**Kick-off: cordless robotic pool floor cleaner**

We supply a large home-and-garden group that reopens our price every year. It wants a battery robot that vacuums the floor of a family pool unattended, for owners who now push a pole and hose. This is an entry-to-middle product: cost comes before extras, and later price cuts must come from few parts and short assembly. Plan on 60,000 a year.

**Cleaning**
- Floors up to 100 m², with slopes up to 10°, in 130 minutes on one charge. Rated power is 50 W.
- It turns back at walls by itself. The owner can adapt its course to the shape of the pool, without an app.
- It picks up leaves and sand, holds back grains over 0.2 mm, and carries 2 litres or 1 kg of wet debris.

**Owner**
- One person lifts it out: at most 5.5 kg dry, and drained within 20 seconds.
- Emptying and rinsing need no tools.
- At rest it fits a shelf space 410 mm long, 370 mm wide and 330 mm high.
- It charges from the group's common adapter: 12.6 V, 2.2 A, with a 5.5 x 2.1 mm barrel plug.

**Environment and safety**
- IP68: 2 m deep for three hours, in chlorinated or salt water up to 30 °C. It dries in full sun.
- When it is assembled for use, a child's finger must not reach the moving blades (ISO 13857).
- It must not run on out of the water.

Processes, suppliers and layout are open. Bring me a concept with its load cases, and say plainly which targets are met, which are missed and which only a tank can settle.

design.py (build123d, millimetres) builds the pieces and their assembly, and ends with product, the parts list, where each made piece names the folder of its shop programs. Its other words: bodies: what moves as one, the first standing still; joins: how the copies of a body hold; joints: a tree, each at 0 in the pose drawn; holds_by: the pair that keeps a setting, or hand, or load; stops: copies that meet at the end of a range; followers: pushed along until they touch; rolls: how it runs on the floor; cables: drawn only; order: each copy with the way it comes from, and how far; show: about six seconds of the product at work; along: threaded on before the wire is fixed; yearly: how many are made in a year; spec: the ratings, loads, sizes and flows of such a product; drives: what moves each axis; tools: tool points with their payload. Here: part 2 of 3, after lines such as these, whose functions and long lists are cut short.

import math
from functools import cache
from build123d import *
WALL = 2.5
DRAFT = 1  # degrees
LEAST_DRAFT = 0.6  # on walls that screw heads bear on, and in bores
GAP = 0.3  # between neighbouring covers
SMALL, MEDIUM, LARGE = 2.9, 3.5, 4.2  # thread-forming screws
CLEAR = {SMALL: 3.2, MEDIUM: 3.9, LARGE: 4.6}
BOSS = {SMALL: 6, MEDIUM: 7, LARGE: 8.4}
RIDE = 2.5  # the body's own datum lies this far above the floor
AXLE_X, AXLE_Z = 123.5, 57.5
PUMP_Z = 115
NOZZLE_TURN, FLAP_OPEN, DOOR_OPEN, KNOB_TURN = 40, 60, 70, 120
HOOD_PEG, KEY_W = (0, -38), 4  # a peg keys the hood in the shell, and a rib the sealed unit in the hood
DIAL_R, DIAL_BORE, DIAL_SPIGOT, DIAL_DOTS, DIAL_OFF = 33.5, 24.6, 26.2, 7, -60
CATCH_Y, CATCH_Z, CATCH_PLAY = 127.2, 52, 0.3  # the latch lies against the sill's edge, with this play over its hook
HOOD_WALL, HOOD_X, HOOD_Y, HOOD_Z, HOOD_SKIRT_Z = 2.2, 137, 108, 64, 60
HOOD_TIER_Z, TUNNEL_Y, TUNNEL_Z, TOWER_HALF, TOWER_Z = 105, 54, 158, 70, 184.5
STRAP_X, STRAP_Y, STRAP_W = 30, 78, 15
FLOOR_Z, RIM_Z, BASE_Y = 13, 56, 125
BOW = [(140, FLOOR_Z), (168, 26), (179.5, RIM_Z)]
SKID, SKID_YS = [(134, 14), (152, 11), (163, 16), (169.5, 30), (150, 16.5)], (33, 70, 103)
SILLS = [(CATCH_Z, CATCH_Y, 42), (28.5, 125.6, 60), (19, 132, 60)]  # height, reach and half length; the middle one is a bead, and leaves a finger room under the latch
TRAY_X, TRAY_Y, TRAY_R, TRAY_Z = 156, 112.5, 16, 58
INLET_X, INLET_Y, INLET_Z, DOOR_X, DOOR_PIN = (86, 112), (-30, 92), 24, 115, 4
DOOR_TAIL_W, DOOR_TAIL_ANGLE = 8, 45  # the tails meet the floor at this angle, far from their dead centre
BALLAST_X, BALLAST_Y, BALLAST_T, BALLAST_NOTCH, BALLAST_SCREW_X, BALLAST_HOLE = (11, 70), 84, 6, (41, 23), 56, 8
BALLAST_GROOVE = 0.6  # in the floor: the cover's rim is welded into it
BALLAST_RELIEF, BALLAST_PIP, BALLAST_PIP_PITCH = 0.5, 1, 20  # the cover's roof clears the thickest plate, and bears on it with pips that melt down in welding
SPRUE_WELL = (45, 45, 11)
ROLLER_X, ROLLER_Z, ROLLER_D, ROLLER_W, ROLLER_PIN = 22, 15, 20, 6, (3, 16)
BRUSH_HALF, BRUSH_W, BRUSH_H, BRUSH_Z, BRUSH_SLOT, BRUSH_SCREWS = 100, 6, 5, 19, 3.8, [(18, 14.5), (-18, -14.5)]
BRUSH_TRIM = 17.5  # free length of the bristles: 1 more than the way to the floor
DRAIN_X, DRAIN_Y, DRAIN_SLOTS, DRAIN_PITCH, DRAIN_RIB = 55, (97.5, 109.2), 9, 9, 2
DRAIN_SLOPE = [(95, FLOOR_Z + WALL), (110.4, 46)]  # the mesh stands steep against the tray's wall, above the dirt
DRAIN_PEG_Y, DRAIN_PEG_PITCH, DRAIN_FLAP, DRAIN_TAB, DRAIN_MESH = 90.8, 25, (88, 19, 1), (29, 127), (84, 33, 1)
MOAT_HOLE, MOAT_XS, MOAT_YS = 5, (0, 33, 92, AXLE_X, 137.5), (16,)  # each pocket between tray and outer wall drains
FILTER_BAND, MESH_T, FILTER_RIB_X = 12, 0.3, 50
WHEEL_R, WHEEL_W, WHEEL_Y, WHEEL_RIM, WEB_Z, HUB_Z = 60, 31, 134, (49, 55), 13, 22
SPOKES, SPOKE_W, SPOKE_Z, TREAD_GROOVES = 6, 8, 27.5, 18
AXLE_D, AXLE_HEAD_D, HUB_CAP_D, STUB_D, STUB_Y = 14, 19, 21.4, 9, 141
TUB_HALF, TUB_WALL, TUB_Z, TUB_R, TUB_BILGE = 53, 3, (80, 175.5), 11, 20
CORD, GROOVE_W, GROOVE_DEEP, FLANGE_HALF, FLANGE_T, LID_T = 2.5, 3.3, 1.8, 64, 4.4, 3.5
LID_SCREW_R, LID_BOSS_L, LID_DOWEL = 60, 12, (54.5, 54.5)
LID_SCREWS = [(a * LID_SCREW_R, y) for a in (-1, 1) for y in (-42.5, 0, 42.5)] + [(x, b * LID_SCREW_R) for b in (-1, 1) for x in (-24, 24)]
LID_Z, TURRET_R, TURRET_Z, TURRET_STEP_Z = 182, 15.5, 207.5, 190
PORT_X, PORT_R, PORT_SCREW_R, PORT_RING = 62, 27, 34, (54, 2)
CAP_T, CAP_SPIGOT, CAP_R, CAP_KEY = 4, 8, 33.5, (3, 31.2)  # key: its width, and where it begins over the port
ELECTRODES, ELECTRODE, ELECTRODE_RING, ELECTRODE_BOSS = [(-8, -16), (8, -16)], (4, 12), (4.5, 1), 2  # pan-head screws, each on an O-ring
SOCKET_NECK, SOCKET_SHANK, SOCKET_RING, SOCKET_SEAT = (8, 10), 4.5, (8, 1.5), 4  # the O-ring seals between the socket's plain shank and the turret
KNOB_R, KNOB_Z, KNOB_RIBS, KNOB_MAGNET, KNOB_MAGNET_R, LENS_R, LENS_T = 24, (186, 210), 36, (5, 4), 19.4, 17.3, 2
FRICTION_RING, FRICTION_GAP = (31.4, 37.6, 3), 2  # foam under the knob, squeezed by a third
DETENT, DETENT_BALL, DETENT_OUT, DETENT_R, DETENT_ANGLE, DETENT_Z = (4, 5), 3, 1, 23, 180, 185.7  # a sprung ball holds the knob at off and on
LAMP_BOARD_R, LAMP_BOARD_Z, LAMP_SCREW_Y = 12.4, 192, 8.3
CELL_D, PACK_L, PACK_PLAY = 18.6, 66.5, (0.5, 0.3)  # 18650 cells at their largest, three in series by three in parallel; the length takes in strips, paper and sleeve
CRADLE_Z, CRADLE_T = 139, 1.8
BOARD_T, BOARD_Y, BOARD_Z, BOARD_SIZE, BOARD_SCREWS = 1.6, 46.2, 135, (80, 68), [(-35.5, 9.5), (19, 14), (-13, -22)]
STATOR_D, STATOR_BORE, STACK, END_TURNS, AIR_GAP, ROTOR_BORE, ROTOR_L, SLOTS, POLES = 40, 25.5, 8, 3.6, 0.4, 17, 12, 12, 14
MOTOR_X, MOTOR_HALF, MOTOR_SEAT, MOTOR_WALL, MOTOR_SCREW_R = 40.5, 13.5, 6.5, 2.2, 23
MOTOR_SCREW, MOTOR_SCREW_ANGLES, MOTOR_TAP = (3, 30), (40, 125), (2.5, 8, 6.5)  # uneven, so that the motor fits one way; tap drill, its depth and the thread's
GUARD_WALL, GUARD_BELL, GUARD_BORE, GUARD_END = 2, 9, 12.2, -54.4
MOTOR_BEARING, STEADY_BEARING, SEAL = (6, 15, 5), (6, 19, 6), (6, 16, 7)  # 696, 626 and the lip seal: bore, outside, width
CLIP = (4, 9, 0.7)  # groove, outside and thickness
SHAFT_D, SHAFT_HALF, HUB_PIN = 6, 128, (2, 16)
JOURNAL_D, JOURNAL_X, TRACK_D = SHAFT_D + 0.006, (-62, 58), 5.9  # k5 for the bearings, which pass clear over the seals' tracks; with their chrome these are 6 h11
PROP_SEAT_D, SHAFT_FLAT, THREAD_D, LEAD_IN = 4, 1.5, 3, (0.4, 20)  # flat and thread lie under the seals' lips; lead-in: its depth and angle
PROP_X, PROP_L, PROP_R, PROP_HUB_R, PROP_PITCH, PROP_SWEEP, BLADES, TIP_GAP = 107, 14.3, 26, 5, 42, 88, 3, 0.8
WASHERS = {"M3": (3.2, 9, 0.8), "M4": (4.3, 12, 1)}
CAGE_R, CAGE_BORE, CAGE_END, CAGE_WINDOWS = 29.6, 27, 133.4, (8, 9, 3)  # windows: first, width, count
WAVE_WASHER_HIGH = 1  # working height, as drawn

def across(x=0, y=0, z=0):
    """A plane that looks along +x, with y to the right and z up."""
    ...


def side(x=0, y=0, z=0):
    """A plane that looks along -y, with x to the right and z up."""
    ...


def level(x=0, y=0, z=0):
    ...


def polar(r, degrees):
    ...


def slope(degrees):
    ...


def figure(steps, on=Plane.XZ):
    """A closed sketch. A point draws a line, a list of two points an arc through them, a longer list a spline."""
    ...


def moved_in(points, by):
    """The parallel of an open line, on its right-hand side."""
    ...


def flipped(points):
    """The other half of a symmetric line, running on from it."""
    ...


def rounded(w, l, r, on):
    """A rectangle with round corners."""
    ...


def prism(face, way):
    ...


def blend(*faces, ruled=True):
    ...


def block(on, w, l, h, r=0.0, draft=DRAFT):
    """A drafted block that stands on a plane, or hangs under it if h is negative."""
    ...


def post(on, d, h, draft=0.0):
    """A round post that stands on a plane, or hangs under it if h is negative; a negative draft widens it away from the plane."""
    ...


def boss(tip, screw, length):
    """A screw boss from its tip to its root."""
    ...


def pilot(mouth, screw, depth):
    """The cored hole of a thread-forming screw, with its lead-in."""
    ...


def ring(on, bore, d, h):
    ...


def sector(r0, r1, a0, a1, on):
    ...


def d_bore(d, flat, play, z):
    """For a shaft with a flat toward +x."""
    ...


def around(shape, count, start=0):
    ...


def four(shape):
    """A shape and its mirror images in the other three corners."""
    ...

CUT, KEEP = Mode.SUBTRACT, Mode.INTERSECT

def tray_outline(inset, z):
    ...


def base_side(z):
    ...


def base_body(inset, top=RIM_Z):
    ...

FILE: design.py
def belly_pockets(grow):
    """Sunk into the floor from below: the brush's channel, and a pocket for each roller with a groove for its pins."""
    low = FLOOR_Z - 1
    with BuildPart() as part:
        add(block(level(z=low), BRUSH_W + 4.6 + 2 * grow, 2 * (BRUSH_HALF + 2.6 + grow), BRUSH_Z + 0.2 + grow - low))
        for x in (-ROLLER_X, ROLLER_X):
            r, w = ROLLER_D / 2 + 1 + grow, ROLLER_W / 2 + 0.8 + grow
            arch = prism(figure([(x - r - 0.1, low), (x - r, ROLLER_Z), [(x, ROLLER_Z + r), (x + r, ROLLER_Z)], (x + r + 0.1, low)], side(y=-10)), (0, 20, 0))
            add(arch & block(level(x, 0, low), 40, 2 * w, 20, draft=2))
            add(block(level(x, 0, low), ROLLER_PIN[0] + 0.6 + 2 * grow, ROLLER_PIN[1] + 0.8 + 2 * grow, ROLLER_Z + ROLLER_PIN[0] / 2 + 0.2 + grow - low))
    return part.part


DOOR_Z = INLET_Z + 1
DOOR_SCREWS = [(DOOR_X, INLET_Y[0] - 9.5), (DOOR_X, INLET_Y[1] + 9.5)]
DOOR_SCREW_Z = DOOR_Z + DOOR_PIN / 2 + 0.3
DRAIN_PEGS = [(DRAIN_X + k * DRAIN_PEG_PITCH, DRAIN_PEG_Y) for k in (-1, 0, 1)]
MOAT_HOLES = [(way * x, TRAY_Y + 5) for x in MOAT_XS for way in ((-1, 1) if x else (1,))] + [(TRAY_X + 3.5, way * y) for y in MOAT_YS for way in (-1, 1)]


def drain_slots():
    """They run down from the sloping mesh through the floor; the ribs between them carry mesh and flap."""
    middle = lambda k: level(DRAIN_X + (k - (DRAIN_SLOTS - 1) / 2) * DRAIN_PITCH, sum(DRAIN_Y) / 2, FLOOR_Z)
    return [block(middle(k), DRAIN_PITCH - DRAIN_RIB, DRAIN_Y[1] - DRAIN_Y[0], DRAIN_SLOPE[1][1] - FLOOR_Z, draft=-LEAST_DRAFT) for k in range(DRAIN_SLOTS)]


def make_base():
    floor = FLOOR_Z + WALL
    inlet = level(sum(INLET_X) / 2, sum(INLET_Y) / 2, INLET_Z)
    ballast_post = level(BALLAST_SCREW_X, 0, floor + BALLAST_T)  # the cover is welded to its end too
    inlet_w, inlet_l = INLET_X[1] - INLET_X[0], INLET_Y[1] - INLET_Y[0]
    with BuildPart() as inner:  # the tray's wall, and the ribs that tie it to the outer wall
        add(blend(tray_outline(-0.5, FLOOR_Z), tray_outline(0, TRAY_Z)))
        for x in (-AXLE_X - 9, -AXLE_X + 9, -70, -25, 25, 70, AXLE_X - 9, AXLE_X + 9):
            add(block(level(x, 0, FLOOR_Z), 2.2, 2 * BASE_Y, RIM_Z - FLOOR_Z - 2, draft=LEAST_DRAFT))
        for y in (-60, 0, 60):
            add(block(level(0, y, FLOOR_Z), 2 * BOW[2][0], 2.2, RIM_Z - FLOOR_Z - 6, draft=LEAST_DRAFT))
        add(blend(tray_outline(2.4, FLOOR_Z), tray_outline(1.9, TRAY_Z)), mode=CUT)
        add(base_body(WALL / 2, 70), mode=KEEP)
    with BuildPart() as tower:  # carries a wheel
        outer, thick = base_side(AXLE_Z), WALL
        wall = prism(figure([(base_side(RIM_Z - 1), RIM_Z - 1), (base_side(80), 80), (base_side(80) - thick, 80), (base_side(RIM_Z - 1) - thick, RIM_Z - 1)], across(60)), (100, 0, 0))
        add(wall & prism(figure([(66, RIM_Z - 1), (69, 68), (AXLE_X - 19, 68), (AXLE_X - 12, 74), (AXLE_X + 12, 74), (AXLE_X + 16.5, RIM_Z - 1)], side(y=100)), (0, 40, 0)))
        for dx in (-9, 9):
            add(blend(rounded(1.5, 9, 0, level(AXLE_X + dx, outer - 6, RIM_Z - 3)), rounded(1.1, 2, 0, level(AXLE_X + dx, outer - 2, 72))))
        hub = side(AXLE_X, WHEEL_Y - GAP, AXLE_Z)
        add(post(hub, AXLE_D + 5, WHEEL_Y - GAP - outer + 1, -DRAFT))
        add(post(hub, AXLE_D + 0.1, WHEEL_Y - GAP - outer - 0.5, LEAST_DRAFT), mode=CUT)
        add(post(side(AXLE_X, STUB_Y, AXLE_Z), STUB_D - 0.4, STUB_Y - outer + 1, -LEAST_DRAFT))
        add(pilot(side(AXLE_X, STUB_Y, AXLE_Z), LARGE, STUB_Y - outer), mode=CUT)
    with BuildPart() as fittings:  # of one half of the floor
        add(block(inlet, inlet_w, inlet_l, FLOOR_Z + 1 - INLET_Z, 3, -DRAFT))
        add(block(level(DOOR_X, INLET_Y[0] - 2.4, DOOR_SCREW_Z), DOOR_PIN + 5, 4, FLOOR_Z + 1 - DOOR_SCREW_Z, draft=-DRAFT))
        add(block(level(DOOR_X, INLET_Y[1] + 2.4, DOOR_SCREW_Z), DOOR_PIN + 5, 4, FLOOR_Z + 1 - DOOR_SCREW_Z, draft=-DRAFT))
        for y in (INLET_Y[0] - 2.4, INLET_Y[1] + 2.4):  # forks for the door's pins
            r = DOOR_PIN / 2 + 0.2
            add(prism(figure([(DOOR_X - r - 0.1, 30), (DOOR_X - r, DOOR_Z), [(DOOR_X, DOOR_Z - r), (DOOR_X + r, DOOR_Z)], (DOOR_X + r + 0.1, 30)], side(y=y - 2.3)), (0, 4.6, 0)), mode=CUT)
        add([boss(level(x, y, DOOR_SCREW_Z), MEDIUM, FLOOR_Z + 1 - DOOR_SCREW_Z) for x, y in DOOR_SCREWS])
        add(boss(ballast_post, MEDIUM, -BALLAST_T - 1))
        foot, head = DRAIN_SLOPE
        bank = prism(figure([(foot[0], floor - 1), foot, head, (head[0] + 0.8, head[1]), (head[0] + 0.8, floor - 1)], across()), (120, 0, 0))
        add(bank & block(level(DRAIN_X, TRAY_Y, floor - 1), DRAIN_SLOTS * DRAIN_PITCH + 4.6, 60, 40, draft=LEAST_DRAFT))
        add(boss(level(*BRUSH_SCREWS[0], floor + 6), SMALL, -7))
    with BuildPart() as base:
        add(base_body(0))
        add(base_body(WALL, 70), mode=CUT)
        add(inner.part)
        add(four(tower.part))
        add(around(fittings.part, 2))
        add(belly_pockets(2) & block(level(z=FLOOR_Z + 1), 300, 300, 30, draft=0))
        for z, reach, half in SILLS:  # the latch hooks under the top one
            add(around(blend(rounded(2 * half, 2.6, 0, side(0, BASE_Y - 2, z + 1.3)), rounded(2 * half - 2, 2.6 if z == CATCH_Z else 2, 0, side(0, reach, z + 1.3))), 2))
        add(four(blend(rounded(2.6, 34, 0, side(61, BASE_Y - 2, 35.5)), rounded(2, 33, 0, side(61, SILLS[-1][1] + 0.5, 35.5)))))
        for y in SKID_YS:
            skid = prism(figure([SKID[0], SKID[1], SKID[2:4], SKID[4]], side(y=y - 3)), (0, 6, 0)) & block(level(150, y, 32), 60, 3.4, -25, draft=2)
            add(four(skid - base_body(WALL / 2, 70)))
        add(post(level(*SPRUE_WELL), 9, 2.5, -35))
        add(post(level(*SPRUE_WELL).offset(WALL), 7, 2.5, -35), mode=CUT)
        add(belly_pockets(0), mode=CUT)
        add(around(block(inlet, inlet_w - 4, inlet_l - 4, FLOOR_Z - 1 - INLET_Z, 1.5), 2), mode=CUT)
        add([s for x, y in DOOR_SCREWS for s in around(pilot(level(x, y, DOOR_SCREW_Z), MEDIUM, floor - DOOR_SCREW_Z), 2)], mode=CUT)
        add(around(pilot(ballast_post, MEDIUM, -BALLAST_T - 1.1), 2), mode=CUT)
        add(around(prism(ballast_outline(2.4, floor), (0, 0, -BALLAST_GROOVE)) - prism(ballast_outline(0.25, floor), (0, 0, -BALLAST_GROOVE)), 2), mode=CUT)
        add([pilot(level(x, y, FLOOR_Z), SMALL, 7) for x, y in BRUSH_SCREWS], mode=CUT)
        add([s for slot in drain_slots() for s in around(slot, 2)], mode=CUT)
        add([s for x, y in MOAT_HOLES for s in around(post(level(x, y, FLOOR_Z), MOAT_HOLE, 15), 2)], mode=CUT)
        add([s for x, y in DRAIN_PEGS for s in around(post(level(x, y, FLOOR_Z), 4, WALL), 2)], mode=CUT)
    return base.part


DOOR_TAIL_TIP = polar((DOOR_Z - FLOOR_Z - WALL) / math.sin(math.radians(DOOR_TAIL_ANGLE)), DOOR_OPEN - DOOR_TAIL_ANGLE)
DOOR_TAIL_YS = [way * (INLET_Y[1] - INLET_Y[0]) / 3 for way in (-1, 1)]


def make_inlet_door():
    """Its hinge is the y axis, and it lies shut toward -x. The glass in its plastic makes it sink."""
    reach, length = DOOR_X - INLET_X[0] + 1.5, INLET_Y[1] - INLET_Y[0]
    tail = [(0, -1.2), DOOR_TAIL_TIP, (DOOR_TAIL_TIP[0] - 1, DOOR_TAIL_TIP[1] + 1.9), (0, 1.3)]
    with BuildPart() as door:
        with Locations((-reach / 2, 0, 0)):
            Box(reach, length, 2)
        add(post(side(y=length / 2 + 5), DOOR_PIN, length + 10))
        add([prism(figure(tail, side(y=y - DOOR_TAIL_W / 2)), (0, DOOR_TAIL_W, 0)) for y in DOOR_TAIL_YS])  # these meet the floor when it is open
        add([block(level(x, 0, 1), 1.2, length, 1, draft=0) for x in (0.6 - reach, -reach / 2)])
        add([block(level(-reach / 2, k * (length - 1.2) / 4, 1), reach, 1.2, 1, draft=0) for k in range(-2, 3)])
    return door.part


def ballast_corners(grow):
    """x, y and radius; the notch clears the roller's pocket."""
    (x0, x1), (nx, ny) = BALLAST_X, BALLAST_NOTCH
    half = [(x1 + grow, BALLAST_Y + grow, 3 + grow), (x0 - grow, BALLAST_Y + grow, 3 + grow), (x0 - grow, ny - grow, 3 + grow), (nx - grow, ny - grow, 4 - grow)]
    return half + [(x, -y, r) for x, y, r in half[::-1]]


def ballast_outline(grow, z):
    with BuildSketch() as plan:
        Polygon(*[(x, y) for x, y, r in ballast_corners(grow)], align=None)
        for x, y, r in ballast_corners(grow):
            fillet(plan.vertices().sort_by_distance((x, y))[0], r)
    return plan.face().translate((0, 0, z))


def make_ballast_plate():
    with BuildPart() as plate:
        extrude(ballast_outline(0, 0), BALLAST_T, dir=(0, 0, 1))
        with Locations((BALLAST_SCREW_X, 0, BALLAST_T)):
            Hole(BALLAST_HOLE / 2)
    return plate.part


def make_ballast_cover():
    """Welded to the floor all round, and to the post under its screw, it keeps the steel dry."""
    with BuildPart() as cover:
        add(blend(ballast_outline(2.2, -BALLAST_GROOVE), ballast_outline(2, BALLAST_T + 2)))
        add(blend(ballast_outline(0.45, -BALLAST_GROOVE), ballast_outline(0.3, BALLAST_T + BALLAST_RELIEF)), mode=CUT)
        add(boss(level(BALLAST_SCREW_X, 0, BALLAST_T), MEDIUM, BALLAST_RELIEF))
        with Locations([(sum(BALLAST_X) / 2, way * (BALLAST_Y + BALLAST_NOTCH[1]) / 2) for way in (-1, 1)]), GridLocations(BALLAST_PIP_PITCH, BALLAST_PIP_PITCH, 2, 2):
            add(post(level(z=BALLAST_T), BALLAST_PIP, BALLAST_RELIEF, -30))
        with Locations((BALLAST_SCREW_X, 0, BALLAST_T + 2)):
            Hole(CLEAR[MEDIUM] / 2)
        add([post(level(x, way * (BALLAST_Y - 7), BALLAST_T + 2), 6, -0.2) for x in (BALLAST_X[0] + 7, BALLAST_X[1] - 7) for way in (-1, 1)], mode=CUT)
    return cover.part


def make_drain_flap():
    """It hangs under the drain slots: suction draws it shut, and out of the pool the water folds it down."""
    (wide, long, thick), (tab, reach) = DRAIN_FLAP, (DRAIN_TAB[0], DRAIN_TAB[1] - DRAIN_PEG_Y)
    with BuildPart() as flap:
        add(block(level(0, 1), 2 * DRAIN_PEG_PITCH + 9, 10, -thick, 3, draft=0))
        add(block(level(0, 3 + long / 2), wide, long, -thick, 3, draft=0))
        add(block(level(0, reach / 2), tab, reach, -thick, 4, draft=0))
        add(block(level(0, reach - 2.5, -thick), tab - 5, 4, thick - 4, 1.8, 10))  # lip to lift it by
        peg = Solid.revolve(figure([(0, 0), (2, 0), (2, WALL), (2.6, WALL), (2.6, WALL + 0.5), (1.2, WALL + 3), (0, WALL + 3)]), 360, Axis.Z)
        add([peg.translate((x - DRAIN_X, 0, 0)) for x, y in DRAIN_PEGS])
    return flap.part


def make_drain_mesh():
    """Over the drain slots: the dirt stays in the tray when the water runs out."""
    with BuildPart() as mesh:
        extrude(rounded(*DRAIN_MESH, level()), MESH_T)
    return mesh.part


def make_belly_roller():
    r, w, (pin, length) = ROLLER_D / 2, ROLLER_W / 2, ROLLER_PIN
    half = [(0, length / 2), (pin / 2 - 0.3, length / 2), (pin / 2, length / 2 - 0.3), (pin / 2, w), (pin / 2 + 0.8, w), (pin / 2 + 1.1, 1), (r - 2.4, 1), (r - 2.2, w), (r - 0.6, w)]
    with BuildPart() as roller:
        revolve(figure([*half, [(r, 0), (r - 0.6, -w)], *[(u, -v) for u, v in half[-2::-1]]]), Axis.Z)
    return roller.part


def make_brush_holder():
    low = FLOOR_Z - 2
    with BuildPart() as holder:
        add(block(level(z=FLOOR_Z), 14, 2 * BRUSH_HALF + 10, -2, 3, draft=0))
        add(block(level(z=FLOOR_Z), 2 * ROLLER_X + 30, 40, -2, 6, draft=0))  # its wings keep the rollers' pins in
        add(block(level(z=FLOOR_Z), BRUSH_W + 4, 2 * BRUSH_HALF + 4, BRUSH_Z - FLOOR_Z))
        add(block(level(z=BRUSH_Z - BRUSH_H), BRUSH_W + 0.2, 2 * BRUSH_HALF + 0.8, BRUSH_H, draft=-DRAFT), mode=CUT)  # the brush's back lies here, shut in by the base
        add(block(level(z=low), BRUSH_SLOT, 2 * BRUSH_HALF - 4, BRUSH_H, draft=-DRAFT), mode=CUT)
        add([block(level(x, 0, low), ROLLER_D + 2, ROLLER_W + 1.6, 2, draft=0) for x in (-ROLLER_X, ROLLER_X)], mode=CUT)
        add([post(level(x, y, low), CLEAR[SMALL], 2) for x, y in BRUSH_SCREWS], mode=CUT)
    return holder.part


def make_strip_brush():
    """Its tufts are drawn as the floor bends them."""
    root = BRUSH_Z - BRUSH_H
    drop = root + RIDE
    trail = 4 / math.pi * math.sqrt(BRUSH_TRIM * (BRUSH_TRIM - drop))
    with BuildPart() as brush:
        add(block(level(z=BRUSH_Z), BRUSH_W, 2 * BRUSH_HALF, -BRUSH_H, draft=0))
        tuft = Solid.make_loft([Wire.make_circle(1.1 + 0.2 * k, level(trail * (math.cos(k * math.pi / 6) - 1), 0, root - k * drop / 3)) for k in range(4)])
        add([tuft.translate((0, 5 * k, 0)) for k in range(-19, 20)])
    return brush.part


# ======== Wheels: z runs outward from the inner face


def spoke(width, z):
    spine = [polar(12.5, -22), polar(33, -2), polar(WHEEL_RIM[0] + 1.5, -9)]
    a, b = moved_in(spine, width / 2), moved_in(spine, -width / 2)
    return figure([a[0], a[1:], b[2], [b[1], b[0]]], level(z=z))


def tread(sunk):
    return [(WHEEL_R - 2.6 - sunk, 0), [(WHEEL_R - sunk, WEB_Z), (WHEEL_RIM[1] + 0.6 - sunk, WHEEL_W - 0.8)]]


def make_wheel():
    bore, web = AXLE_D / 2 + 0.2, 2.2
    inner, outer = WHEEL_RIM
    with BuildPart() as grooves:
        for k in range(TREAD_GROOVES):
            for z, turn in ((-1, 0), (WHEEL_W - 2, 0.5)):
                angle = 360 * (k + turn) / TREAD_GROOVES
                with BuildSketch(Plane((*polar(outer - 4, angle), z), x_dir=(0, 0, 1), z_dir=(*polar(1, angle), 0))):
                    SlotOverall(25, 4.5)
        extrude(amount=12)
        revolve(figure([(0, 0), *tread(0.7), (outer - 1.2, WHEEL_W + 1), (0, WHEEL_W + 1)]), Axis.Z, mode=CUT)
    with BuildPart() as wheel:
        revolve(figure([(WHEEL_R - 4.1, 0), *tread(0), (outer, WHEEL_W), (inner, WHEEL_W), (inner - 0.5, WEB_Z), (14.9, WEB_Z), (14.5, WHEEL_W - 1.5), (12.4, WHEEL_W - 1.5), (12.2, HUB_Z),
                        (bore + 0.25, HUB_Z), (bore, 0.4), (bore + 0.4, 0), (bore + 2.2, 0), (bore + 2.6, HUB_Z - web), (12.4, HUB_Z - web), (12.7, WEB_Z - web), (inner + 1.5, WEB_Z - web),
                        (inner + 2, WHEEL_W - 2.4), (outer - 1.8, WHEEL_W - 2.4), (WHEEL_R - 4.4, WEB_Z + 4)]), Axis.Z)
        add(around(blend(spoke(SPOKE_W + 0.8, WEB_Z - 1), spoke(SPOKE_W, SPOKE_Z)) & ring(level(), 27.5, 2 * inner + 1.6, 40), SPOKES))
        add(around(blend(spoke(SPOKE_W - 2.9, WEB_Z - web), spoke(SPOKE_W - 3.8, SPOKE_Z - web)) & spoke_room(), SPOKES), mode=CUT)
        add(grooves.part, mode=CUT)
    return wheel.part


def spoke_room():
    return Solid.revolve(figure([(15, 0), (WHEEL_RIM[0] - 0.4, 0), (WHEEL_RIM[0] - 1.2, WHEEL_W), (15.8, WHEEL_W)]), 360, Axis.Z)


AXLE_START, AXLE_HEAD = base_side(AXLE_Z) + 1.3 - WHEEL_Y, (HUB_Z + GAP, HUB_Z + 3.3)
AXLE_BORE, AXLE_RIM, BEAD = 10.4, 1.5, 0.4


def make_stub_axle():
    r, head, seat = AXLE_D / 2, AXLE_HEAD_D / 2, STUB_Y - WHEEL_Y
    with BuildPart() as axle:
        revolve(figure([(STUB_D / 2 + 0.3, AXLE_START), (r - 0.5, AXLE_START), (r - 0.1, AXLE_START + 0.5), (r + 0.25, AXLE_HEAD[0]), (head - BEAD - 0.1, AXLE_HEAD[0]),
                        (head - BEAD - 0.1, AXLE_HEAD[1] - AXLE_RIM), (head, AXLE_HEAD[1] - AXLE_RIM), (head, AXLE_HEAD[1] - 0.4), (head - 0.4, AXLE_HEAD[1]), (AXLE_BORE / 2, AXLE_HEAD[1]),
                        (AXLE_BORE / 2, AXLE_HEAD[0]), (AXLE_BORE / 2 - 0.5, AXLE_HEAD[0] - 1), (4.4, seat + WALL), (CLEAR[LARGE] / 2, seat + WALL), (CLEAR[LARGE] / 2, seat), (STUB_D / 2 - 0.15, seat), (STUB_D / 2, AXLE_START + 0.4)]), Axis.Z)
    return axle.part


def make_hub_cap():
    """Its bead snaps behind the rim of the axle's head."""
    r, head = HUB_CAP_D / 2, AXLE_HEAD_D / 2
    skirt = [(head - 1, 0), (head + 0.02, 0), (head + 0.02, -AXLE_RIM), (head - BEAD, -AXLE_RIM - 0.1), (head - BEAD, -AXLE_RIM - 0.5), (head + 0.1, -AXLE_RIM - 1.2), (r + 0.1, -AXLE_RIM - 1.2)]
    with BuildPart() as cap:
        revolve(figure([*skirt, (r, 2.6), [(0.6 * r, 3.8), (2, 4.3)], (0, 4.3), (0, 2.2), (head - 2, 1.4)]), Axis.Z)
    return cap.part


# ======== Sealed unit


@cache
def tub_body(inset):
    low, high = TUB_Z[0] + inset, TUB_Z[1]
    half, r = TUB_HALF - inset - (high - TUB_Z[0]) * slope(LEAST_DRAFT), TUB_BILGE - inset
    k = r * (1 - math.sqrt(0.5))
    bilge = [(half - r + 0.3, low), [(half + 0.3 - k, low + k), (half + 0.3, low + r)], (half + 4, high + 1)]
    with BuildPart() as part:
        add(block(level(z=high), 2 * (TUB_HALF - inset), 2 * (TUB_HALF - inset), low - high, TUB_R - inset, LEAST_DRAFT))
        extrude(figure([*bilge, (-half - 4, high + 1), (-half - 0.3, low + r), [(k - half - 0.3, low + k), (r - half - 0.3, low)]], across()), 70, both=True, mode=KEEP)
    return part.part


def groove_outline(grow, z):
    return rounded(2 * (TUB_HALF + 0.5 + grow), 2 * (TUB_HALF + 0.5 + grow), TUB_R + 0.5 + grow, level(z=z))


def flange(z, thick):
    """The rim that housing and lid share; the screws stand in it, 48 apart at most."""
    with BuildPart() as part:
        extrude(groove_outline(FLANGE_HALF - TUB_HALF - 0.5, z), thick, dir=(0, 0, 1), taper=-DRAFT)
    return part.part


def lid_boss(x, y):
    """Tied to the wall: over a port along its whole width, for the slide, and elsewhere by a rib."""
    low, along_x = TUB_Z[1] - LID_BOSS_L, abs(x) == LID_SCREW_R
    if y:
        rib = level(math.copysign(TUB_HALF + 2, x), y, low + 1) if along_x else level(x, math.copysign(TUB_HALF + 2, y), low + 1)
        return [boss(level(x, y, low), MEDIUM, LID_BOSS_L - 1), block(rib, *((8, 1.8) if along_x else (1.8, 8)), LID_BOSS_L - 2, draft=-LEAST_DRAFT)]
    r, root, way = BOSS[MEDIUM] / 2 - 0.3, TUB_HALF - 1, math.copysign(1, x)
    plan = lambda z: figure([(way * root, r + 0.15), (x, r), [(x + way * r, 0), (x, -r)], (way * root, -r - 0.15)], level(z=z))
    return [prism(plan(low - 1), (0, 0, LID_BOSS_L)) & block(Plane((way * root, 0, TUB_Z[1]), x_dir=(0, 1, 0), z_dir=(way, 0, 0)), 20, 2 * LID_BOSS_L + 0.3, 15)]


PORT_SCREWS = [polar(PORT_SCREW_R, 60 * k) for k in range(6)]
CRADLE_HALF, CRADLE_BACK = 2.5 * CELL_D + PACK_PLAY[0], PACK_L / 2 + PACK_PLAY[1]
CRADLE_END = CRADLE_BACK + CRADLE_T


def cradle_ribs():
    """One carries the cradle and guides its side; the next stops its end, and fences off the corner in which the leads rise."""
    low, top, out = TUB_Z[0] + 1, CRADLE_Z + 16, TUB_HALF - 2
    rib = lambda x, y, thick, z0, z1: block(level((x + out) / 2, y, z1), out - x, thick, z0 - z1, draft=-LEAST_DRAFT) & tub_body(TUB_WALL / 2)
    return [rib(45.5, 30.5, 1.6, low, CRADLE_Z), rib(CRADLE_HALF + CRADLE_T + 0.3, 30.5, 1.2, CRADLE_Z, top), rib(45.5, CRADLE_END + 1.1, 1.4, low, top)]


def electrode_bore(x, y):
    """The head's O-ring lies in the counterbore, squeezed by a quarter."""
    bore, cord = ELECTRODE_RING
    return [post(level(x, y, TUB_Z[0]), ELECTRODE[0] + 0.3, 10), post(level(x, y, TUB_Z[0]), bore + 2.2 * cord, 0.75 * cord)]

def make_motor_housing():
    low, rim = TUB_Z
    mouth, neck = across(PORT_X, 0, PUMP_Z), PORT_X - TUB_HALF + 2
    with BuildPart() as port:
        add(post(mouth, 2 * PORT_R + 7, -neck, -DRAFT))
        add([boss(across(PORT_X, y, PUMP_Z + z), MEDIUM, -neck) for y, z in PORT_SCREWS])
        add(block(across(PORT_X, 0, PUMP_Z + CAP_KEY[1] + 0.5), CAP_KEY[0], 5, -neck, draft=-DRAFT))
        add(block(across(PORT_X, 0, PUMP_Z + CAP_KEY[1] + 1.5), CAP_KEY[0], 3, CAP_T - 1, draft=3))  # clocks the end cap
    with BuildPart() as housing:
        add(flange(rim - FLANGE_T, FLANGE_T))
        under = [(FLANGE_HALF + 5, rim), (FLANGE_HALF + 5, rim - FLANGE_T + 0.4), (TUB_HALF - 3, rim - FLANGE_T)]
        extrude(figure(under + flipped(under)), FLANGE_HALF + 5, both=True, mode=KEEP)  # draft for the ports' slides
        add(tub_body(0))
        add([s for x, y in LID_SCREWS for s in lid_boss(x, y)])
        add(post(level(*LID_DOWEL, rim), 3, LID_T - 0.5, 3))
        add(around(port.part, 2))
        add(tub_body(TUB_WALL), mode=CUT)
        add([s for rib in cradle_ribs() for s in four(rib)])
        add(block(level(0, 7 - TUB_HALF, CRADLE_Z + 16), 1.4, 11, low - CRADLE_Z - 15, draft=-LEAST_DRAFT) & tub_body(TUB_WALL / 2))  # bars a cradle that is turned round
        add(block(level(-MOTOR_X, 0, PUMP_Z - 13), 1.6, 24, low + 14 - PUMP_Z, draft=-DRAFT))  # bars the motor from the wrong port
        add([post(level(x, y, low + TUB_WALL + ELECTRODE_BOSS), 9, -ELECTRODE_BOSS - 1, -DRAFT) for x, y in ELECTRODES])
        add([s for x, y in ELECTRODES for s in electrode_bore(x, y)], mode=CUT)
        add(prism(groove_outline(GROOVE_W / 2, rim), (0, 0, -GROOVE_DEEP)) - prism(groove_outline(-GROOVE_W / 2, rim), (0, 0, -GROOVE_DEEP)), mode=CUT)
        gland, pilot_r = PORT_R + 0.78 * PORT_RING[1], PORT_R + 0.12
        bore = [(0, 0), (gland + 0.3, 0), (gland, -0.5), (gland, -2.9), (pilot_r + 0.3, -2.9), (pilot_r, -3.2), (pilot_r - neck * slope(LEAST_DRAFT), -neck - 3.2), (0, -neck - 3.2)]
        add(around(mouth * Solid.revolve(figure(bore), 360, Axis.Z), 2), mode=CUT)
        add([s for y, z in PORT_SCREWS for s in around(pilot(across(PORT_X, y, PUMP_Z + z), MEDIUM, -10.2), 2)], mode=CUT)
        add([pilot(level(x, y, rim), MEDIUM, 1.5 - LID_BOSS_L) for x, y in LID_SCREWS], mode=CUT)
    return housing.part


def make_lid_seal():
    """A round O-ring, as it lies in its groove."""
    with BuildPart() as seal:
        with BuildSketch(Plane.XZ):
            with Locations((TUB_HALF + 0.5, 0)):
                Circle(CORD / 2)
        sweep(path=groove_outline(0, 0).outer_wire())
    return seal.part


LUG_HALF, KNOB_SLOT = 8, 2.9
SOCKET_GLAND = (SOCKET_RING[0] + 1.6 * SOCKET_RING[1], 2)  # squeezes its O-ring by a fifth


def make_housing_lid():
    rim, inside = TUB_Z[1], TUB_HALF - TUB_WALL
    with BuildPart() as lid:
        add(flange(rim, LID_T).mirror(level(z=rim + LID_T / 2)))
        add(block(level(z=rim + 1), 2 * inside + 1.6, 2 * inside + 1.6, LID_Z - rim - 1, TUB_R - 1, 3))
        add(block(level(z=rim), 2 * inside - 0.4, 2 * inside - 0.4, -2, TUB_R - TUB_WALL, 6))  # pilot
        revolve(figure([(0, LID_Z - 1), (TURRET_R + 3.6, LID_Z - 1), (TURRET_R + 3.4, TURRET_STEP_Z), (TURRET_R, TURRET_STEP_Z), (TURRET_R - 0.2, TURRET_Z - 0.5), (TURRET_R - 0.7, TURRET_Z), (0, TURRET_Z)]), Axis.Z)
        add(ring(level(z=LID_Z), 2 * DIAL_SPIGOT - 2.4, 2 * DIAL_SPIGOT + 1.6, TOWER_Z - LID_Z))  # locates the unit in the hood
        add(block(level(0, -DIAL_SPIGOT - 1.5, LID_Z), KEY_W, 4, TOWER_Z - LID_Z))  # and lets it in one way only
        add(post(level(*polar(DETENT_R - 0.6, DETENT_ANGLE), LID_Z), DETENT[0] + 4.4, DETENT_Z - 1 - LID_Z, 3))
        add([post(level(x, y, LID_Z), 5, TOWER_Z - HOOD_WALL - LID_Z) for x in (-42, 42) for y in (-42, 42)])
        add(blend(sector(KNOB_R - 2.4, KNOB_R + 0.2, -LUG_HALF - 0.4, LUG_HALF + 0.4, level(z=LID_Z)), sector(KNOB_R - 2.2, KNOB_R, -LUG_HALF, LUG_HALF, level(z=KNOB_Z[0]))))
        extrude(sector(KNOB_R - 2.2, KNOB_R, -LUG_HALF, LUG_HALF, level(z=KNOB_Z[0])), 2.5, dir=(0, 0, 1))  # the knob stops on this
        add(block(level(z=rim - 2), 2 * inside - 4, 2 * inside - 4, LID_Z - TUB_WALL - rim + 2, TUB_R - 5, 2), mode=CUT)
        revolve(figure([(0, rim), (TURRET_R + 0.6, rim), (TURRET_R + 0.3, TURRET_STEP_Z - WALL), (TURRET_R - 2.5, TURRET_STEP_Z - WALL), (TURRET_R - 2.8, TURRET_Z - WALL), (0, TURRET_Z - WALL)]), Axis.Z, mode=CUT)
        tips = [level(0, y, LAMP_BOARD_Z + BOARD_T) for y in (-LAMP_SCREW_Y, LAMP_SCREW_Y)]
        add([boss(tip, SMALL, TURRET_Z - LAMP_BOARD_Z - BOARD_T - 1) for tip in tips])  # they also keep the socket's nut from turning
        add([pilot(tip, SMALL, 10.4) for tip in tips], mode=CUT)
        add(post(level(z=TURRET_Z - SOCKET_SEAT), SOCKET_GLAND[0] + 3.6, SOCKET_SEAT - 1, -DRAFT))
        add([post(level(z=TURRET_Z), SOCKET_NECK[0] + 0.1, -SOCKET_SEAT), post(level(z=TURRET_Z), SOCKET_GLAND[0], -SOCKET_GLAND[1])], mode=CUT)
        add(post(level(*polar(DETENT_R, DETENT_ANGLE), DETENT_Z), DETENT[0] - 0.06, -DETENT[1] - 0.1), mode=CUT)
        add(post(level(*LID_DOWEL, rim), 3.4, 5), mode=CUT)
        add([post(level(x, y, rim), CLEAR[MEDIUM], 5) for x, y in LID_SCREWS], mode=CUT)
    return lid.part


MAGNET_ANGLE = 180 - KNOB_TURN  # where the knob's magnet stands when it is off


def detent_notches():
    """Square vees across the knob's rim, in which the ball lies at off and at on."""
    apex = DETENT_Z + DETENT_OUT + DETENT_BALL / 2 * (math.sqrt(2) - 1)
    vee = prism(figure([(0, apex), (-2, apex - 2), (2, apex - 2)], across(KNOB_R - 3)), (4, 0, 0))
    return [vee.rotate(Axis.Z, DETENT_ANGLE - turn) for turn in (0, KNOB_TURN)]


def make_knob():
    low, top = KNOB_Z
    sleeve = TURRET_STEP_Z + FRICTION_GAP
    with BuildPart() as knob:
        revolve(figure([(KNOB_R - 2.1, low), (KNOB_R + 0.2, low), (KNOB_R - 0.7, top - 1.6), [(KNOB_R - 1.2, top - 0.5), (KNOB_R - 2.3, top)], (LENS_R + 0.2, top), (LENS_R + 0.2, TURRET_Z - 0.05), (TURRET_R + 0.1, TURRET_Z - 0.05),
                        (TURRET_R + 0.3, sleeve), (TURRET_R + 2.2, sleeve), (TURRET_R + 2.5, top - 4), (KNOB_R - 2.6, top - 4)]), Axis.Z)
        pocket = level(*polar(KNOB_MAGNET_R, MAGNET_ANGLE), sleeve)
        add(post(pocket, KNOB_MAGNET[0] + 2.1, top - 3 - sleeve, -LEAST_DRAFT))
        add(post(pocket.offset(KNOB_MAGNET[1]), KNOB_MAGNET[0] + 0.06, low - sleeve - KNOB_MAGNET[1], -LEAST_DRAFT), mode=CUT)
        add(post(pocket, KNOB_MAGNET[0] - 1.2, top - 4 - sleeve, 1), mode=CUT)
        add(around(blend(rounded(1.6, 1.3, 0, level(KNOB_R + 0.1, 0, low + 5)), rounded(2.4, 1.9, 0, level(KNOB_R - 0.5, 0, top))), KNOB_RIBS, 180 / KNOB_RIBS), mode=CUT)
        extrude(sector(KNOB_R - 3, KNOB_R + 1, -LUG_HALF - KNOB_TURN, LUG_HALF, level(z=low)), KNOB_SLOT, dir=(0, 0, 1), mode=CUT)
        add(detent_notches(), mode=CUT)
        add(block(level(LENS_R + 3, 0, top), 6, 1, -0.5, draft=0).rotate(Axis.Z, DIAL_OFF), mode=CUT)  # points at the dial's dots
    return knob.part


def make_detent_sleeve():
    """A smooth ball plunger with a collar; z = 0 is its nose."""
    (d, length), r = DETENT, DETENT_BALL / 2 + 0.05
    with BuildPart() as sleeve:
        revolve(figure([(0, -length), (d / 2 - 0.3, -length), (d / 2, 0.3 - length), (d / 2, -1), (d / 2 + 0.3, -1), (d / 2 + 0.3, 0), (r - 0.11, 0), (r, -0.2), (r, 0.6 - length), (0, 0.6 - length)]), Axis.Z)
    return sleeve.part


def make_detent_ball():
    with BuildPart() as ball:
        with Locations((0, 0, DETENT_OUT - DETENT_BALL / 2)):
            Sphere(DETENT_BALL / 2)
    return ball.part


def make_friction_ring():
    with BuildPart() as washer:
        Cylinder(FRICTION_RING[1] / 2, FRICTION_RING[2], align=(Align.CENTER, Align.CENTER, Align.MIN))
        Hole(FRICTION_RING[0] / 2)
    return washer.part


def make_lens():
    with BuildPart() as lens:
        Cylinder(LENS_R, LENS_T, align=(Align.CENTER, Align.CENTER, Align.MIN))
        chamfer(lens.edges().sort_by(Axis.Z)[-1], 0.3)
        Hole(8.2 / 2)
    return lens.part


def make_charge_socket():
    """For a 5.5 x 2.1 barrel plug. Its body is watertight; the neck is plain under the flange, then M8 x 1."""
    r, neck = SOCKET_NECK[0] / 2, SOCKET_NECK[1]
    with BuildPart() as socket:
        revolve(figure([(0, -13), (3.25, -13), (3.25, -neck), (r, -neck), (r, 0), (5, 0), (5, 2), (2.85, 2), (2.85, -7), (1, -7), (1, 0), (0, 0)]), Axis.Z)
    return socket.part


PLUG_EYE = (3.6, 6, 3.6)  # hole, its height, and the tab's thickness


def make_charge_plug():
    with BuildPart() as plug:
        add(block(level(), 12.5, 18, 3.6, 2, 5))
        add(post(level(), 9.7, 2), mode=CUT)  # tight on the socket's flange
        revolve(figure([(1.2, 2), (3.15, 2), (3.15, -3.5), (2.4, -4.5), (1.2, -4.5)]), Axis.Z)  # squeezed by 15% in its bore
        extrude(figure([(-4.8, 3), (-4.5, 5.5), [(0, 10), (4.5, 5.5)], (4.8, 3)], across()), PLUG_EYE[2] / 2, both=True)
        add(post(across(-3, 0, PLUG_EYE[1]), PLUG_EYE[0], 6), mode=CUT)
    return plug.part


MOTOR_SCREWS = [polar(MOTOR_SCREW_R, way * angle) for angle in MOTOR_SCREW_ANGLES for way in (-1, 1)]
CAP_SEAT = STEADY_BEARING[1] + 0.02  # takes the motor's nose at one end; at the other the steady bearing slides in it, on its wave washer
SEAL_Z, CAP_LEAD = 2.5, 0.5
SEAL_MOUTH = SEAL_Z + 2 * SEAL[2] + CAP_LEAD  # two seals in a row, with grease between them


def end_cap(stock):
    """z runs outward from the face that lies on the housing. With stock, the casting before it is turned. The motor's heat passes through it into the pump's stream."""
    seat, seal, end, lead = CAP_SEAT / 2 - stock, SEAL[1] / 2 - stock, -CAP_SPIGOT - stock, 0 if stock else CAP_LEAD
    spigot, lean = PORT_R + stock, slope(2.5) if stock else 0
    inside = [(6.5, -stock), (seat - CAP_SPIGOT * lean, -stock), (seat, end + CAP_LEAD), (seat + lead + CAP_LEAD * lean, end), (13, end), (13.4, 0), (14.4, 1),
              (PORT_R - 4.2, 1), (PORT_R - 3.2, 0), (PORT_R - 2.8, end), (spigot - lead - lean, end), (spigot, end + 1), (spigot + CAP_SPIGOT * lean, -stock)]
    outside = [(CAP_R, -stock), (CAP_R - 0.2, CAP_T), (CAGE_BORE + 0.15, CAP_T), (CAGE_BORE + 0.05, CAP_T + 2), (CAGE_BORE - 0.4, CAP_T + 2.5), (CAGE_BORE - 1.8, CAP_T + 2.5), (CAGE_BORE - 2, CAP_T), (12.2, CAP_T), (11.2, CAP_T + 1),
               (10.8, SEAL_MOUTH), (seal + lead + lean, SEAL_MOUTH), (seal, SEAL_MOUTH - 1), (seal - 2 * SEAL[2] * lean, SEAL_Z + stock), (6.65, SEAL_Z + stock)]
    with BuildPart() as cap:
        revolve(figure(inside + outside), Axis.Z)
        add([post(level(x, y, -stock), 8, CAP_T + stock, 2.5) for x, y in PORT_SCREWS])
        add([post(level(x, y, end), 6, 2 - end, -3) for x, y in MOTOR_SCREWS])
        add([post(level(x, y, -stock), CLEAR[MEDIUM], CAP_T + stock, -3) for x, y in PORT_SCREWS], mode=CUT)
        add(block(level(0, CAP_KEY[1] + 2.8, -stock), CAP_KEY[0] + 0.4, 6, CAP_T + stock, draft=-3), mode=CUT)
        if not stock:
            drill, deep, tapped = MOTOR_TAP
            hole = Solid.revolve(figure([(0, 0), (MOTOR_SCREW[0] / 2, 0), (MOTOR_SCREW[0] / 2, tapped), (drill / 2, tapped), (drill / 2, deep), (0, deep + 0.3 * drill)]), 360, Axis.Z)
            add([level(x, y, end) * hole for x, y in MOTOR_SCREWS], mode=CUT)
    return cap.part


def make_end_cap():
    return end_cap(0)


def cage_windows():
    """Cut along y, in three rows of four each side of the parting."""
    first, width, count = CAGE_WINDOWS
    lanes = [(-CAGE_R - 2, -16), (-14, -1), (1, 14), (16, CAGE_R + 2)]
    return [block(side((a + b) / 2, way * 1.3, first + width / 2 + k * (width + 2)), b - a, width, -way * (CAGE_R + 2), draft=-LEAST_DRAFT) for a, b in lanes for k in range(count) for way in (-1, 1)]


CAGE_L, CAGE_DUCT, CAGE_FLATS = CAGE_END - PORT_X - CAP_T, 40.5, 20


def cage_lands():
    """Behind the windows the bore has flats, on which the windows' steel shuts."""
    flats = lambda r, z: figure([polar(r / math.cos(math.pi / CAGE_FLATS), 360 * (k + 0.5) / CAGE_FLATS) for k in range(CAGE_FLATS)], level(z=z))
    return blend(flats(CAGE_BORE + 0.3, 0), flats(CAGE_BORE - 0.1, CAGE_DUCT))


def cage_duct():
    return post(level(z=CAGE_DUCT), 2 * (PROP_R + TIP_GAP), CAGE_L - CAGE_DUCT, -LEAST_DRAFT)


def make_propeller_cage():
    """z runs outward from the end cap."""
    with BuildPart() as cage:
        revolve(figure([(0, 0), (CAGE_R + 0.4, 0), (CAGE_R + 0.4, 5), (CAGE_R, 5.5), (CAGE_R - 0.3, CAGE_L), (0, CAGE_L)]), Axis.Z)
        add([cage_lands(), cage_duct()], mode=CUT)
        for way in (-1, 1):
            extrude(figure([(way * (CAGE_R - 1), -6), (way * (PORT_SCREW_R + 1), -3.9), [(way * (PORT_SCREW_R + 4), 0), (way * (PORT_SCREW_R + 1), 3.9)], (way * (CAGE_R - 1), 6)], Plane.XY), 3, dir=(0, 0, 1))
        add(around(post(level(PORT_SCREW_R), CLEAR[MEDIUM], 3), 2), mode=CUT)
        add(cage_windows(), mode=CUT)
    return cage.part


def blade_station(share):
    """At that share of a blade's sweep: the plane across it, and the height of its middle."""
    u, v = polar(1, share * PROP_SWEEP)
    return Plane((0, 0, 0), x_dir=(u, v, 0), z_dir=(v, -u, 0)), PROP_L / 2 + (share - 0.5) * PROP_PITCH * PROP_SWEEP / 360


def under_blade():
    stations = [blade_station(k / 8) for k in range(9)]
    return blend(*(figure([(PROP_HUB_R - 1.5, -1), (PROP_R + 3, -1), (PROP_R + 3, middle), (PROP_HUB_R - 1.5, middle)], on) for on, middle in stations), ruled=False)


def blade_section(share):
    on, middle = blade_station(share)
    bulge = math.sin(math.pi * share)
    tip, root_t, tip_t = PROP_R - 5 * (2 * share - 1) ** 4, 1.5 + 2 * bulge, 1 + 0.7 * bulge
    return figure([(PROP_HUB_R - 1, middle - root_t / 2), (tip, middle - tip_t / 2), (tip, middle + tip_t / 2), (PROP_HUB_R - 1, middle + root_t / 2)], on)


def make_propeller():
    """Its hub is clamped between two steel washers, over their whole faces."""
    with BuildPart() as propeller:
        add(post(level(), 2 * PROP_HUB_R + 0.3, PROP_L, LEAST_DRAFT))
        add(around(blend(*(blade_section(k / 8) for k in range(9)), ruled=False), BLADES))
        add(blend(d_bore(PROP_SEAT_D, SHAFT_FLAT, 0.14, 0), d_bore(PROP_SEAT_D, SHAFT_FLAT, 0.01, PROP_L)), mode=CUT)
    return propeller.part


def make_saddle_strap():
    """z = 0 is the housing's floor."""
    half, flat = STRAP_Y + 8, TUB_HALF - 1 - TUB_BILGE
    with BuildPart() as strap:
        add(block(level(), STRAP_W, 2 * half, -8.5, 3))
        add(block(level(z=-8.5), STRAP_W - 3.8, 2 * half - 3.8, 8.5 - WALL, 1.2), mode=CUT)
        r = TUB_BILGE + 0.4
        horn = [(flat + polar(r, -78)[0], 0), (flat + polar(r, -78)[0], TUB_BILGE + polar(r, -78)[1] + 0.4), [(flat + polar(r, -50)[0], TUB_BILGE + polar(r, -50)[1]), (flat + polar(r, -25)[0], TUB_BILGE + polar(r, -25)[1])], (flat + r + 1, 11), (flat + r + 9, 0)]
        for x in (-5, 5):
            add(around(prism(figure(horn, across(x - 2)), (4, 0, 0)) & block(level(x), 2, 200, 15), 2))
        add(around(post(level(y=STRAP_Y), CLEAR[LARGE], -WALL), 2), mode=CUT)
    return strap.part


CELL_Z = CRADLE_Z + CRADLE_T + CELL_D / 2
CELLS = [(k * CELL_D, CELL_Z) for k in range(-2, 3)] + [((k - 1.5) * CELL_D, CELL_Z + CELL_D * math.sin(math.radians(60))) for k in range(4)]
PACK_TOP = CELLS[-1][1] + CELL_D / 2
BOARD_BOSSES = [(x, BOARD_Z + z) for x, z in BOARD_SCREWS]


def make_battery_cradle():
    half, floor, rim, low, top = CRADLE_HALF + CRADLE_T, CELL_Z - CELL_D / 2, CELL_Z + 8, BOARD_BOSSES[2][1] - 5, PACK_TOP - 3
    with BuildPart() as back:
        outline, tab = [(half, CRADLE_Z), (half - 0.2, rim), (40, top)], BOARD_BOSSES[2][0]
        foot = [(tab - 9, CRADLE_Z), (tab - 7, low), (tab + 7, low), (tab + 9, CRADLE_Z)]
        extrude(figure(outline + flipped(outline) + foot), 50, both=True)
        extrude(figure([(CRADLE_END, low), (CRADLE_END, top), (CRADLE_BACK + 0.4, top), (CRADLE_BACK, floor), (CRADLE_BACK, CRADLE_Z), (CRADLE_BACK + 0.4, low)], across()), 60, both=True, mode=KEEP)
    with BuildPart() as cradle:
        section = [(CRADLE_HALF, floor), (CRADLE_HALF + 0.2, rim), (half - 0.2, rim), (half, CRADLE_Z)]
        extrude(figure(section + flipped(section)), CRADLE_END, both=True)
        extrude(figure([(-CRADLE_END, 0), (-CRADLE_END, CRADLE_Z), (0.3 - CRADLE_END, rim), (CRADLE_END, rim), (CRADLE_END, 0)], across()), 60, both=True, mode=KEEP)
        add(block(level(0, 0.1 - CRADLE_END + CRADLE_T / 2, floor), 2 * CRADLE_HALF + 1, CRADLE_T - 0.2, 2.5))
        add(back.part)
        for family, pins, x, z, piece in (SOCKETS["J1"], SOCKETS["J2"]):  # notches for the latches of the two power plugs
            sill = BOARD_Z + z + VH_NOTCH[1]
            add(block(level(x, CRADLE_END, sill), PLUGS[family][0] * (pins - 1) + VH_NOTCH[0], 3 * CRADLE_T, PACK_TOP - sill, draft=-DRAFT), mode=CUT)
        add([boss(side(x, BOARD_Y - BOARD_T, z), SMALL, BOARD_Y - BOARD_T - CRADLE_BACK - 1) for x, z in BOARD_BOSSES])
        add([pilot(side(x, BOARD_Y - BOARD_T, z), SMALL, 9) for x, z in BOARD_BOSSES], mode=CUT)
    return cradle.part


def make_battery_cells():
    with BuildPart() as cells:
        add([post(side(x, PACK_L / 2, z), CELL_D + 0.02, PACK_L) for x, z in CELLS])
        add([block(side(x, PACK_L / 2 - 0.5, z), CELL_D, 1, PACK_L - 1, draft=0) for x, z in ((-1.5 * CELL_D, CELL_Z), (1.5 * CELL_D, CELL_Z))])
    return cells.part


PROTECTION_SIZE = (62, 22, 1.6)


def make_battery_protection():
    with BuildPart() as board:
        add(block(side(0, -PACK_L / 2, CELL_Z + 6), *PROTECTION_SIZE, 1, draft=0))
        add([block(side(x, -PACK_L / 2 - PROTECTION_SIZE[2], CELL_Z + 10), 5, 6, 1.5, draft=0) for x in (-22, -14, 14, 22)])
    return board.part


PAD_SIZE, PAD_R = (14, 56, 5), 2


def make_battery_pad():
    with BuildPart() as pad:
        extrude(rounded(*PAD_SIZE[:2], PAD_R, level()), PAD_SIZE[2], dir=(0, 0, 1))
    return pad.part


def make_main_board():
    with BuildPart() as board:
        with BuildSketch():
            RectangleRounded(*BOARD_SIZE, 2)
            with Locations(*BOARD_SCREWS):
                Circle(CLEAR[SMALL] / 2, mode=CUT)
            with Locations(*[socket_pin(name, n) for name in ("J1", "J2") for n in range(1, SOCKETS[name][1] + 1)]):
                Circle(POWER_PIN_HOLE / 2, mode=CUT)
        extrude(amount=BOARD_T)
    return board.part


LAMP_BOARD_HOLE = 5


def make_lamp_board():
    with BuildPart() as board:
        with BuildSketch():
            Circle(LAMP_BOARD_R)
            Circle(LAMP_BOARD_HOLE / 2, mode=CUT)
            with Locations((0, -LAMP_SCREW_Y), (0, LAMP_SCREW_Y)):
                Circle(CLEAR[SMALL] / 2, mode=CUT)
        extrude(amount=BOARD_T)
    return board.part


# ======== Motor: z runs along the shaft

MOTOR_SHELL_L = MOTOR_HALF - STACK / 2 + MOTOR_SEAT
BEARING_Z = MOTOR_WALL - MOTOR_BEARING[2]
STATOR_SEAT, BEARING_SEAT, MOTOR_NOSE = STATOR_D + 0.04, MOTOR_BEARING[1] - 0.012, (STEADY_BEARING[1], 5)


def motor_shell(stock):
    """z = 0 is the face that lies on the end cap, on heat-conducting paste. With stock, the casting before it is turned."""
    stack, nose, seat = MOTOR_SHELL_L - MOTOR_SEAT, MOTOR_NOSE[0] / 2, BEARING_SEAT / 2
    r, end, lean = STATOR_SEAT / 2, -MOTOR_NOSE[1], 0.1 * bool(stock)
    lead, face = 0 if stock else 0.3, -0.75 * stock
    with BuildPart() as shell:
        revolve(figure([(5.7, end), (nose + stock - lead, end), (nose + stock + lean / 10, end + 0.3), (nose + stock + lean, face), (r + 2, face), (r + 2.4, MOTOR_SHELL_L), (r - stock + lead + lean, MOTOR_SHELL_L), (r - stock + lean * 0.9, MOTOR_SHELL_L - 0.3), (r - stock - lean, stack),
                        (r - 0.9, stack), (r - 1.1, MOTOR_WALL), (seat - stock + lead + lean, MOTOR_WALL), (seat - stock + lean * 0.9, MOTOR_WALL - 0.3), (seat - stock, BEARING_Z + stock / 2), (5.6, BEARING_Z + stock / 2)]), Axis.Z)
        add([post(level(x, y, MOTOR_SHELL_L), 6.2, face - MOTOR_SHELL_L, DRAFT) for x, y in MOTOR_SCREWS])
        add([post(level(x, y, MOTOR_SHELL_L), CLEAR[SMALL] + 0.4, face - MOTOR_SHELL_L, 0.7) for x, y in MOTOR_SCREWS], mode=CUT)
    return shell.part


def make_motor_shell():
    return motor_shell(0)


GUARD_X = MOTOR_X + MOTOR_HALF - MOTOR_SHELL_L


def make_shaft_guard():
    """z = 0 lies on the motor shell's rim. It closes the motor and sheathes the shaft, so that no lead can touch what turns; until the far cap is on, its bore keeps the rotor off the stator."""
    r, stack, length, bore = STATOR_D / 2, STACK - MOTOR_SEAT + 0.1, GUARD_X - GUARD_END, GUARD_BORE / 2
    roof, taper = GUARD_BELL - GUARD_WALL, (length - GUARD_BELL) * slope(LEAST_DRAFT)
    with BuildPart() as guard:
        revolve(figure([(r + 0.35, 0), (r + 2, 0), (r + 1.6, GUARD_BELL), (bore + 2.8, GUARD_BELL), (bore + 1.8, GUARD_BELL + 1), (bore + 1.8 - taper, length), (bore - taper, length), (bore, roof + 0.4), (bore + 0.4, roof),
                        (r - 1, roof), (r - 0.8, stack), (r + 0.05, stack), (r + 0.07, 0.3)]), Axis.Z)
        add([post(level(x, y), 5.8, GUARD_BELL, LEAST_DRAFT) for x, y in MOTOR_SCREWS])
        add([post(level(x, y), CLEAR[SMALL] + 0.2, GUARD_BELL, LEAST_DRAFT) for x, y in MOTOR_SCREWS], mode=CUT)
        add([prism(sector(12.2, 17.9, a - 20, a + 20, level(z=roof)), (0, 0, GUARD_WALL)) for a in (0, 180)], mode=CUT)  # for the phases, and for the sensors' leads
    return guard.part


def make_stator_stack():
    with BuildPart() as stack:
        add(ring(level(z=-STACK / 2), STATOR_BORE, STATOR_D, STACK))
        with PolarLocations(STATOR_BORE / 2, SLOTS):
            Box(2.4, 1.2, STACK, mode=CUT)  # slot mouths between the teeth
    return stack.part


COIL_R = (STATOR_BORE / 2 + 1.3, STATOR_D / 2 - 1.5)


def make_stator_windings():
    with BuildPart() as windings:
        add([ring(level(z=z), 2 * COIL_R[0], 2 * COIL_R[1], END_TURNS) for z in (-STACK / 2 - END_TURNS, STACK / 2)])
        faces = windings.edges().filter_by(GeomType.CIRCLE).group_by(Axis.Z)
        chamfer(faces[0] + faces[-1], 1)
        with Locations((0, 0, -STACK / 2 - END_TURNS), (0, 0, STACK / 2 + END_TURNS)):
            with PolarLocations(sum(COIL_R) / 2, SLOTS, 15):
                Box(8, 0.8, END_TURNS * 1.5, mode=CUT)  # between the coils
    return windings.part


def make_hall_board():
    """The stator's sensor board: three Hall sensors reach down beside the magnets."""
    top = STACK / 2 + END_TURNS
    with BuildPart() as board:
        extrude(sector(STATOR_BORE / 2 + 0.4, COIL_R[1] - 0.3, 100, 260, level(z=top)), 1.2, dir=(0, 0, 1))
        with Locations((0, 0, STACK / 2 + 0.2)):
            with PolarLocations(STATOR_BORE / 2 + 0.65, 3, 180 - 240 / POLES, 720 / POLES):
                Box(1, 2.8, END_TURNS + 0.6, align=(Align.CENTER, Align.CENTER, Align.MIN))
    return board.part


def make_rotor():
    outer = STATOR_BORE / 2 - AIR_GAP
    with BuildPart() as rotor:
        add(ring(level(z=-ROTOR_L / 2), ROTOR_BORE, 2 * outer, ROTOR_L))
        with PolarLocations(outer, POLES):
            Box(4.2, 0.5, ROTOR_L, mode=CUT)  # between the magnets
    return rotor.part


HUB_HALF, HUB_NECK, HUB_TAIL, HUB_SEAT, HUB_COLLAR = MOTOR_HALF - MOTOR_WALL, 8.6, GUARD_BORE - 0.6, ROTOR_BORE - 0.04, (19, 1.5)
HUB_PROFILE = [(HUB_TAIL / 2, HUB_HALF), (HUB_TAIL / 2, ROTOR_L / 2), (HUB_SEAT / 2 - 0.4, ROTOR_L / 2), (HUB_SEAT / 2, ROTOR_L / 2 - 0.4), (HUB_SEAT / 2, -ROTOR_L / 2), (HUB_COLLAR[0] / 2, -ROTOR_L / 2),
               (HUB_COLLAR[0] / 2, -ROTOR_L / 2 - HUB_COLLAR[1]), (HUB_NECK / 2, -ROTOR_L / 2 - HUB_COLLAR[1]), (HUB_NECK / 2, -HUB_HALF)]


def make_rotor_hub():
    with BuildPart() as hub:
        revolve(figure([(SHAFT_D / 2 + 0.01, HUB_HALF), *HUB_PROFILE, (SHAFT_D / 2 + 0.01, -HUB_HALF)]), Axis.Z)
        add(post(across(-10), HUB_PIN[0], 20), mode=CUT)
    return hub.part


SHAFT_SHOULDER, PROP_SEAT_END, FLAT_START = PROP_X - WASHERS["M4"][2], PROP_X + PROP_L - 0.3, PROP_X - 0.3
TRACK_END, THREAD_PITCH, THREAD_RELIEF = SHAFT_SHOULDER - LEAD_IN[0] / slope(LEAD_IN[1]), 0.5, (2.3, 1)
STEADY_X = PORT_X - WAVE_WASHER_HIGH - STEADY_BEARING[2]  # from the middle to the steady bearing's inner face, which the clip holds
CLIP_GROOVE = (-STEADY_X, CLIP[2] + 0.05 - STEADY_X)


def make_shaft():
    """It runs in two bearings: one in the motor, one in the far cap. The wave washer draws it against the first, so the stator's stack has no part in the end play."""
    track, seat, t, (relief, wide) = TRACK_D / 2, PROP_SEAT_D / 2, THREAD_D / 2, THREAD_RELIEF
    end = [(track, TRACK_END), (track - LEAD_IN[0], SHAFT_SHOULDER), (seat, SHAFT_SHOULDER), (seat, PROP_SEAT_END - 0.3), (seat - 0.3, PROP_SEAT_END), (relief / 2, PROP_SEAT_END), (relief / 2, PROP_SEAT_END + wide),
           (t, PROP_SEAT_END + wide), (t, SHAFT_HALF - 0.4), (t - 0.4, SHAFT_HALF), (0, SHAFT_HALF)]
    journal = [(track, JOURNAL_X[0] - 0.3), (JOURNAL_D / 2, JOURNAL_X[0]), (JOURNAL_D / 2, JOURNAL_X[1]), (track, JOURNAL_X[1] + 0.3)]
    with BuildPart() as shaft:
        revolve(figure(end + [(u, -v) for u, v in end[::-1]] + journal), Axis.Z)
        for way in (-1, 1):  # a flat for each propeller
            add(block(level(SHAFT_FLAT + 2, 0, way * FLAT_START), 4, 2 * SHAFT_D, way * (PROP_SEAT_END - FLAT_START + 0.1), draft=0), mode=CUT)
        add(ring(level(z=CLIP_GROOVE[0]), CLIP[0], 2 * SHAFT_D, CLIP_GROOVE[1] - CLIP_GROOVE[0]), mode=CUT)
        add(post(across(-5, 0, MOTOR_X), HUB_PIN[0], 10), mode=CUT)
    return shaft.part
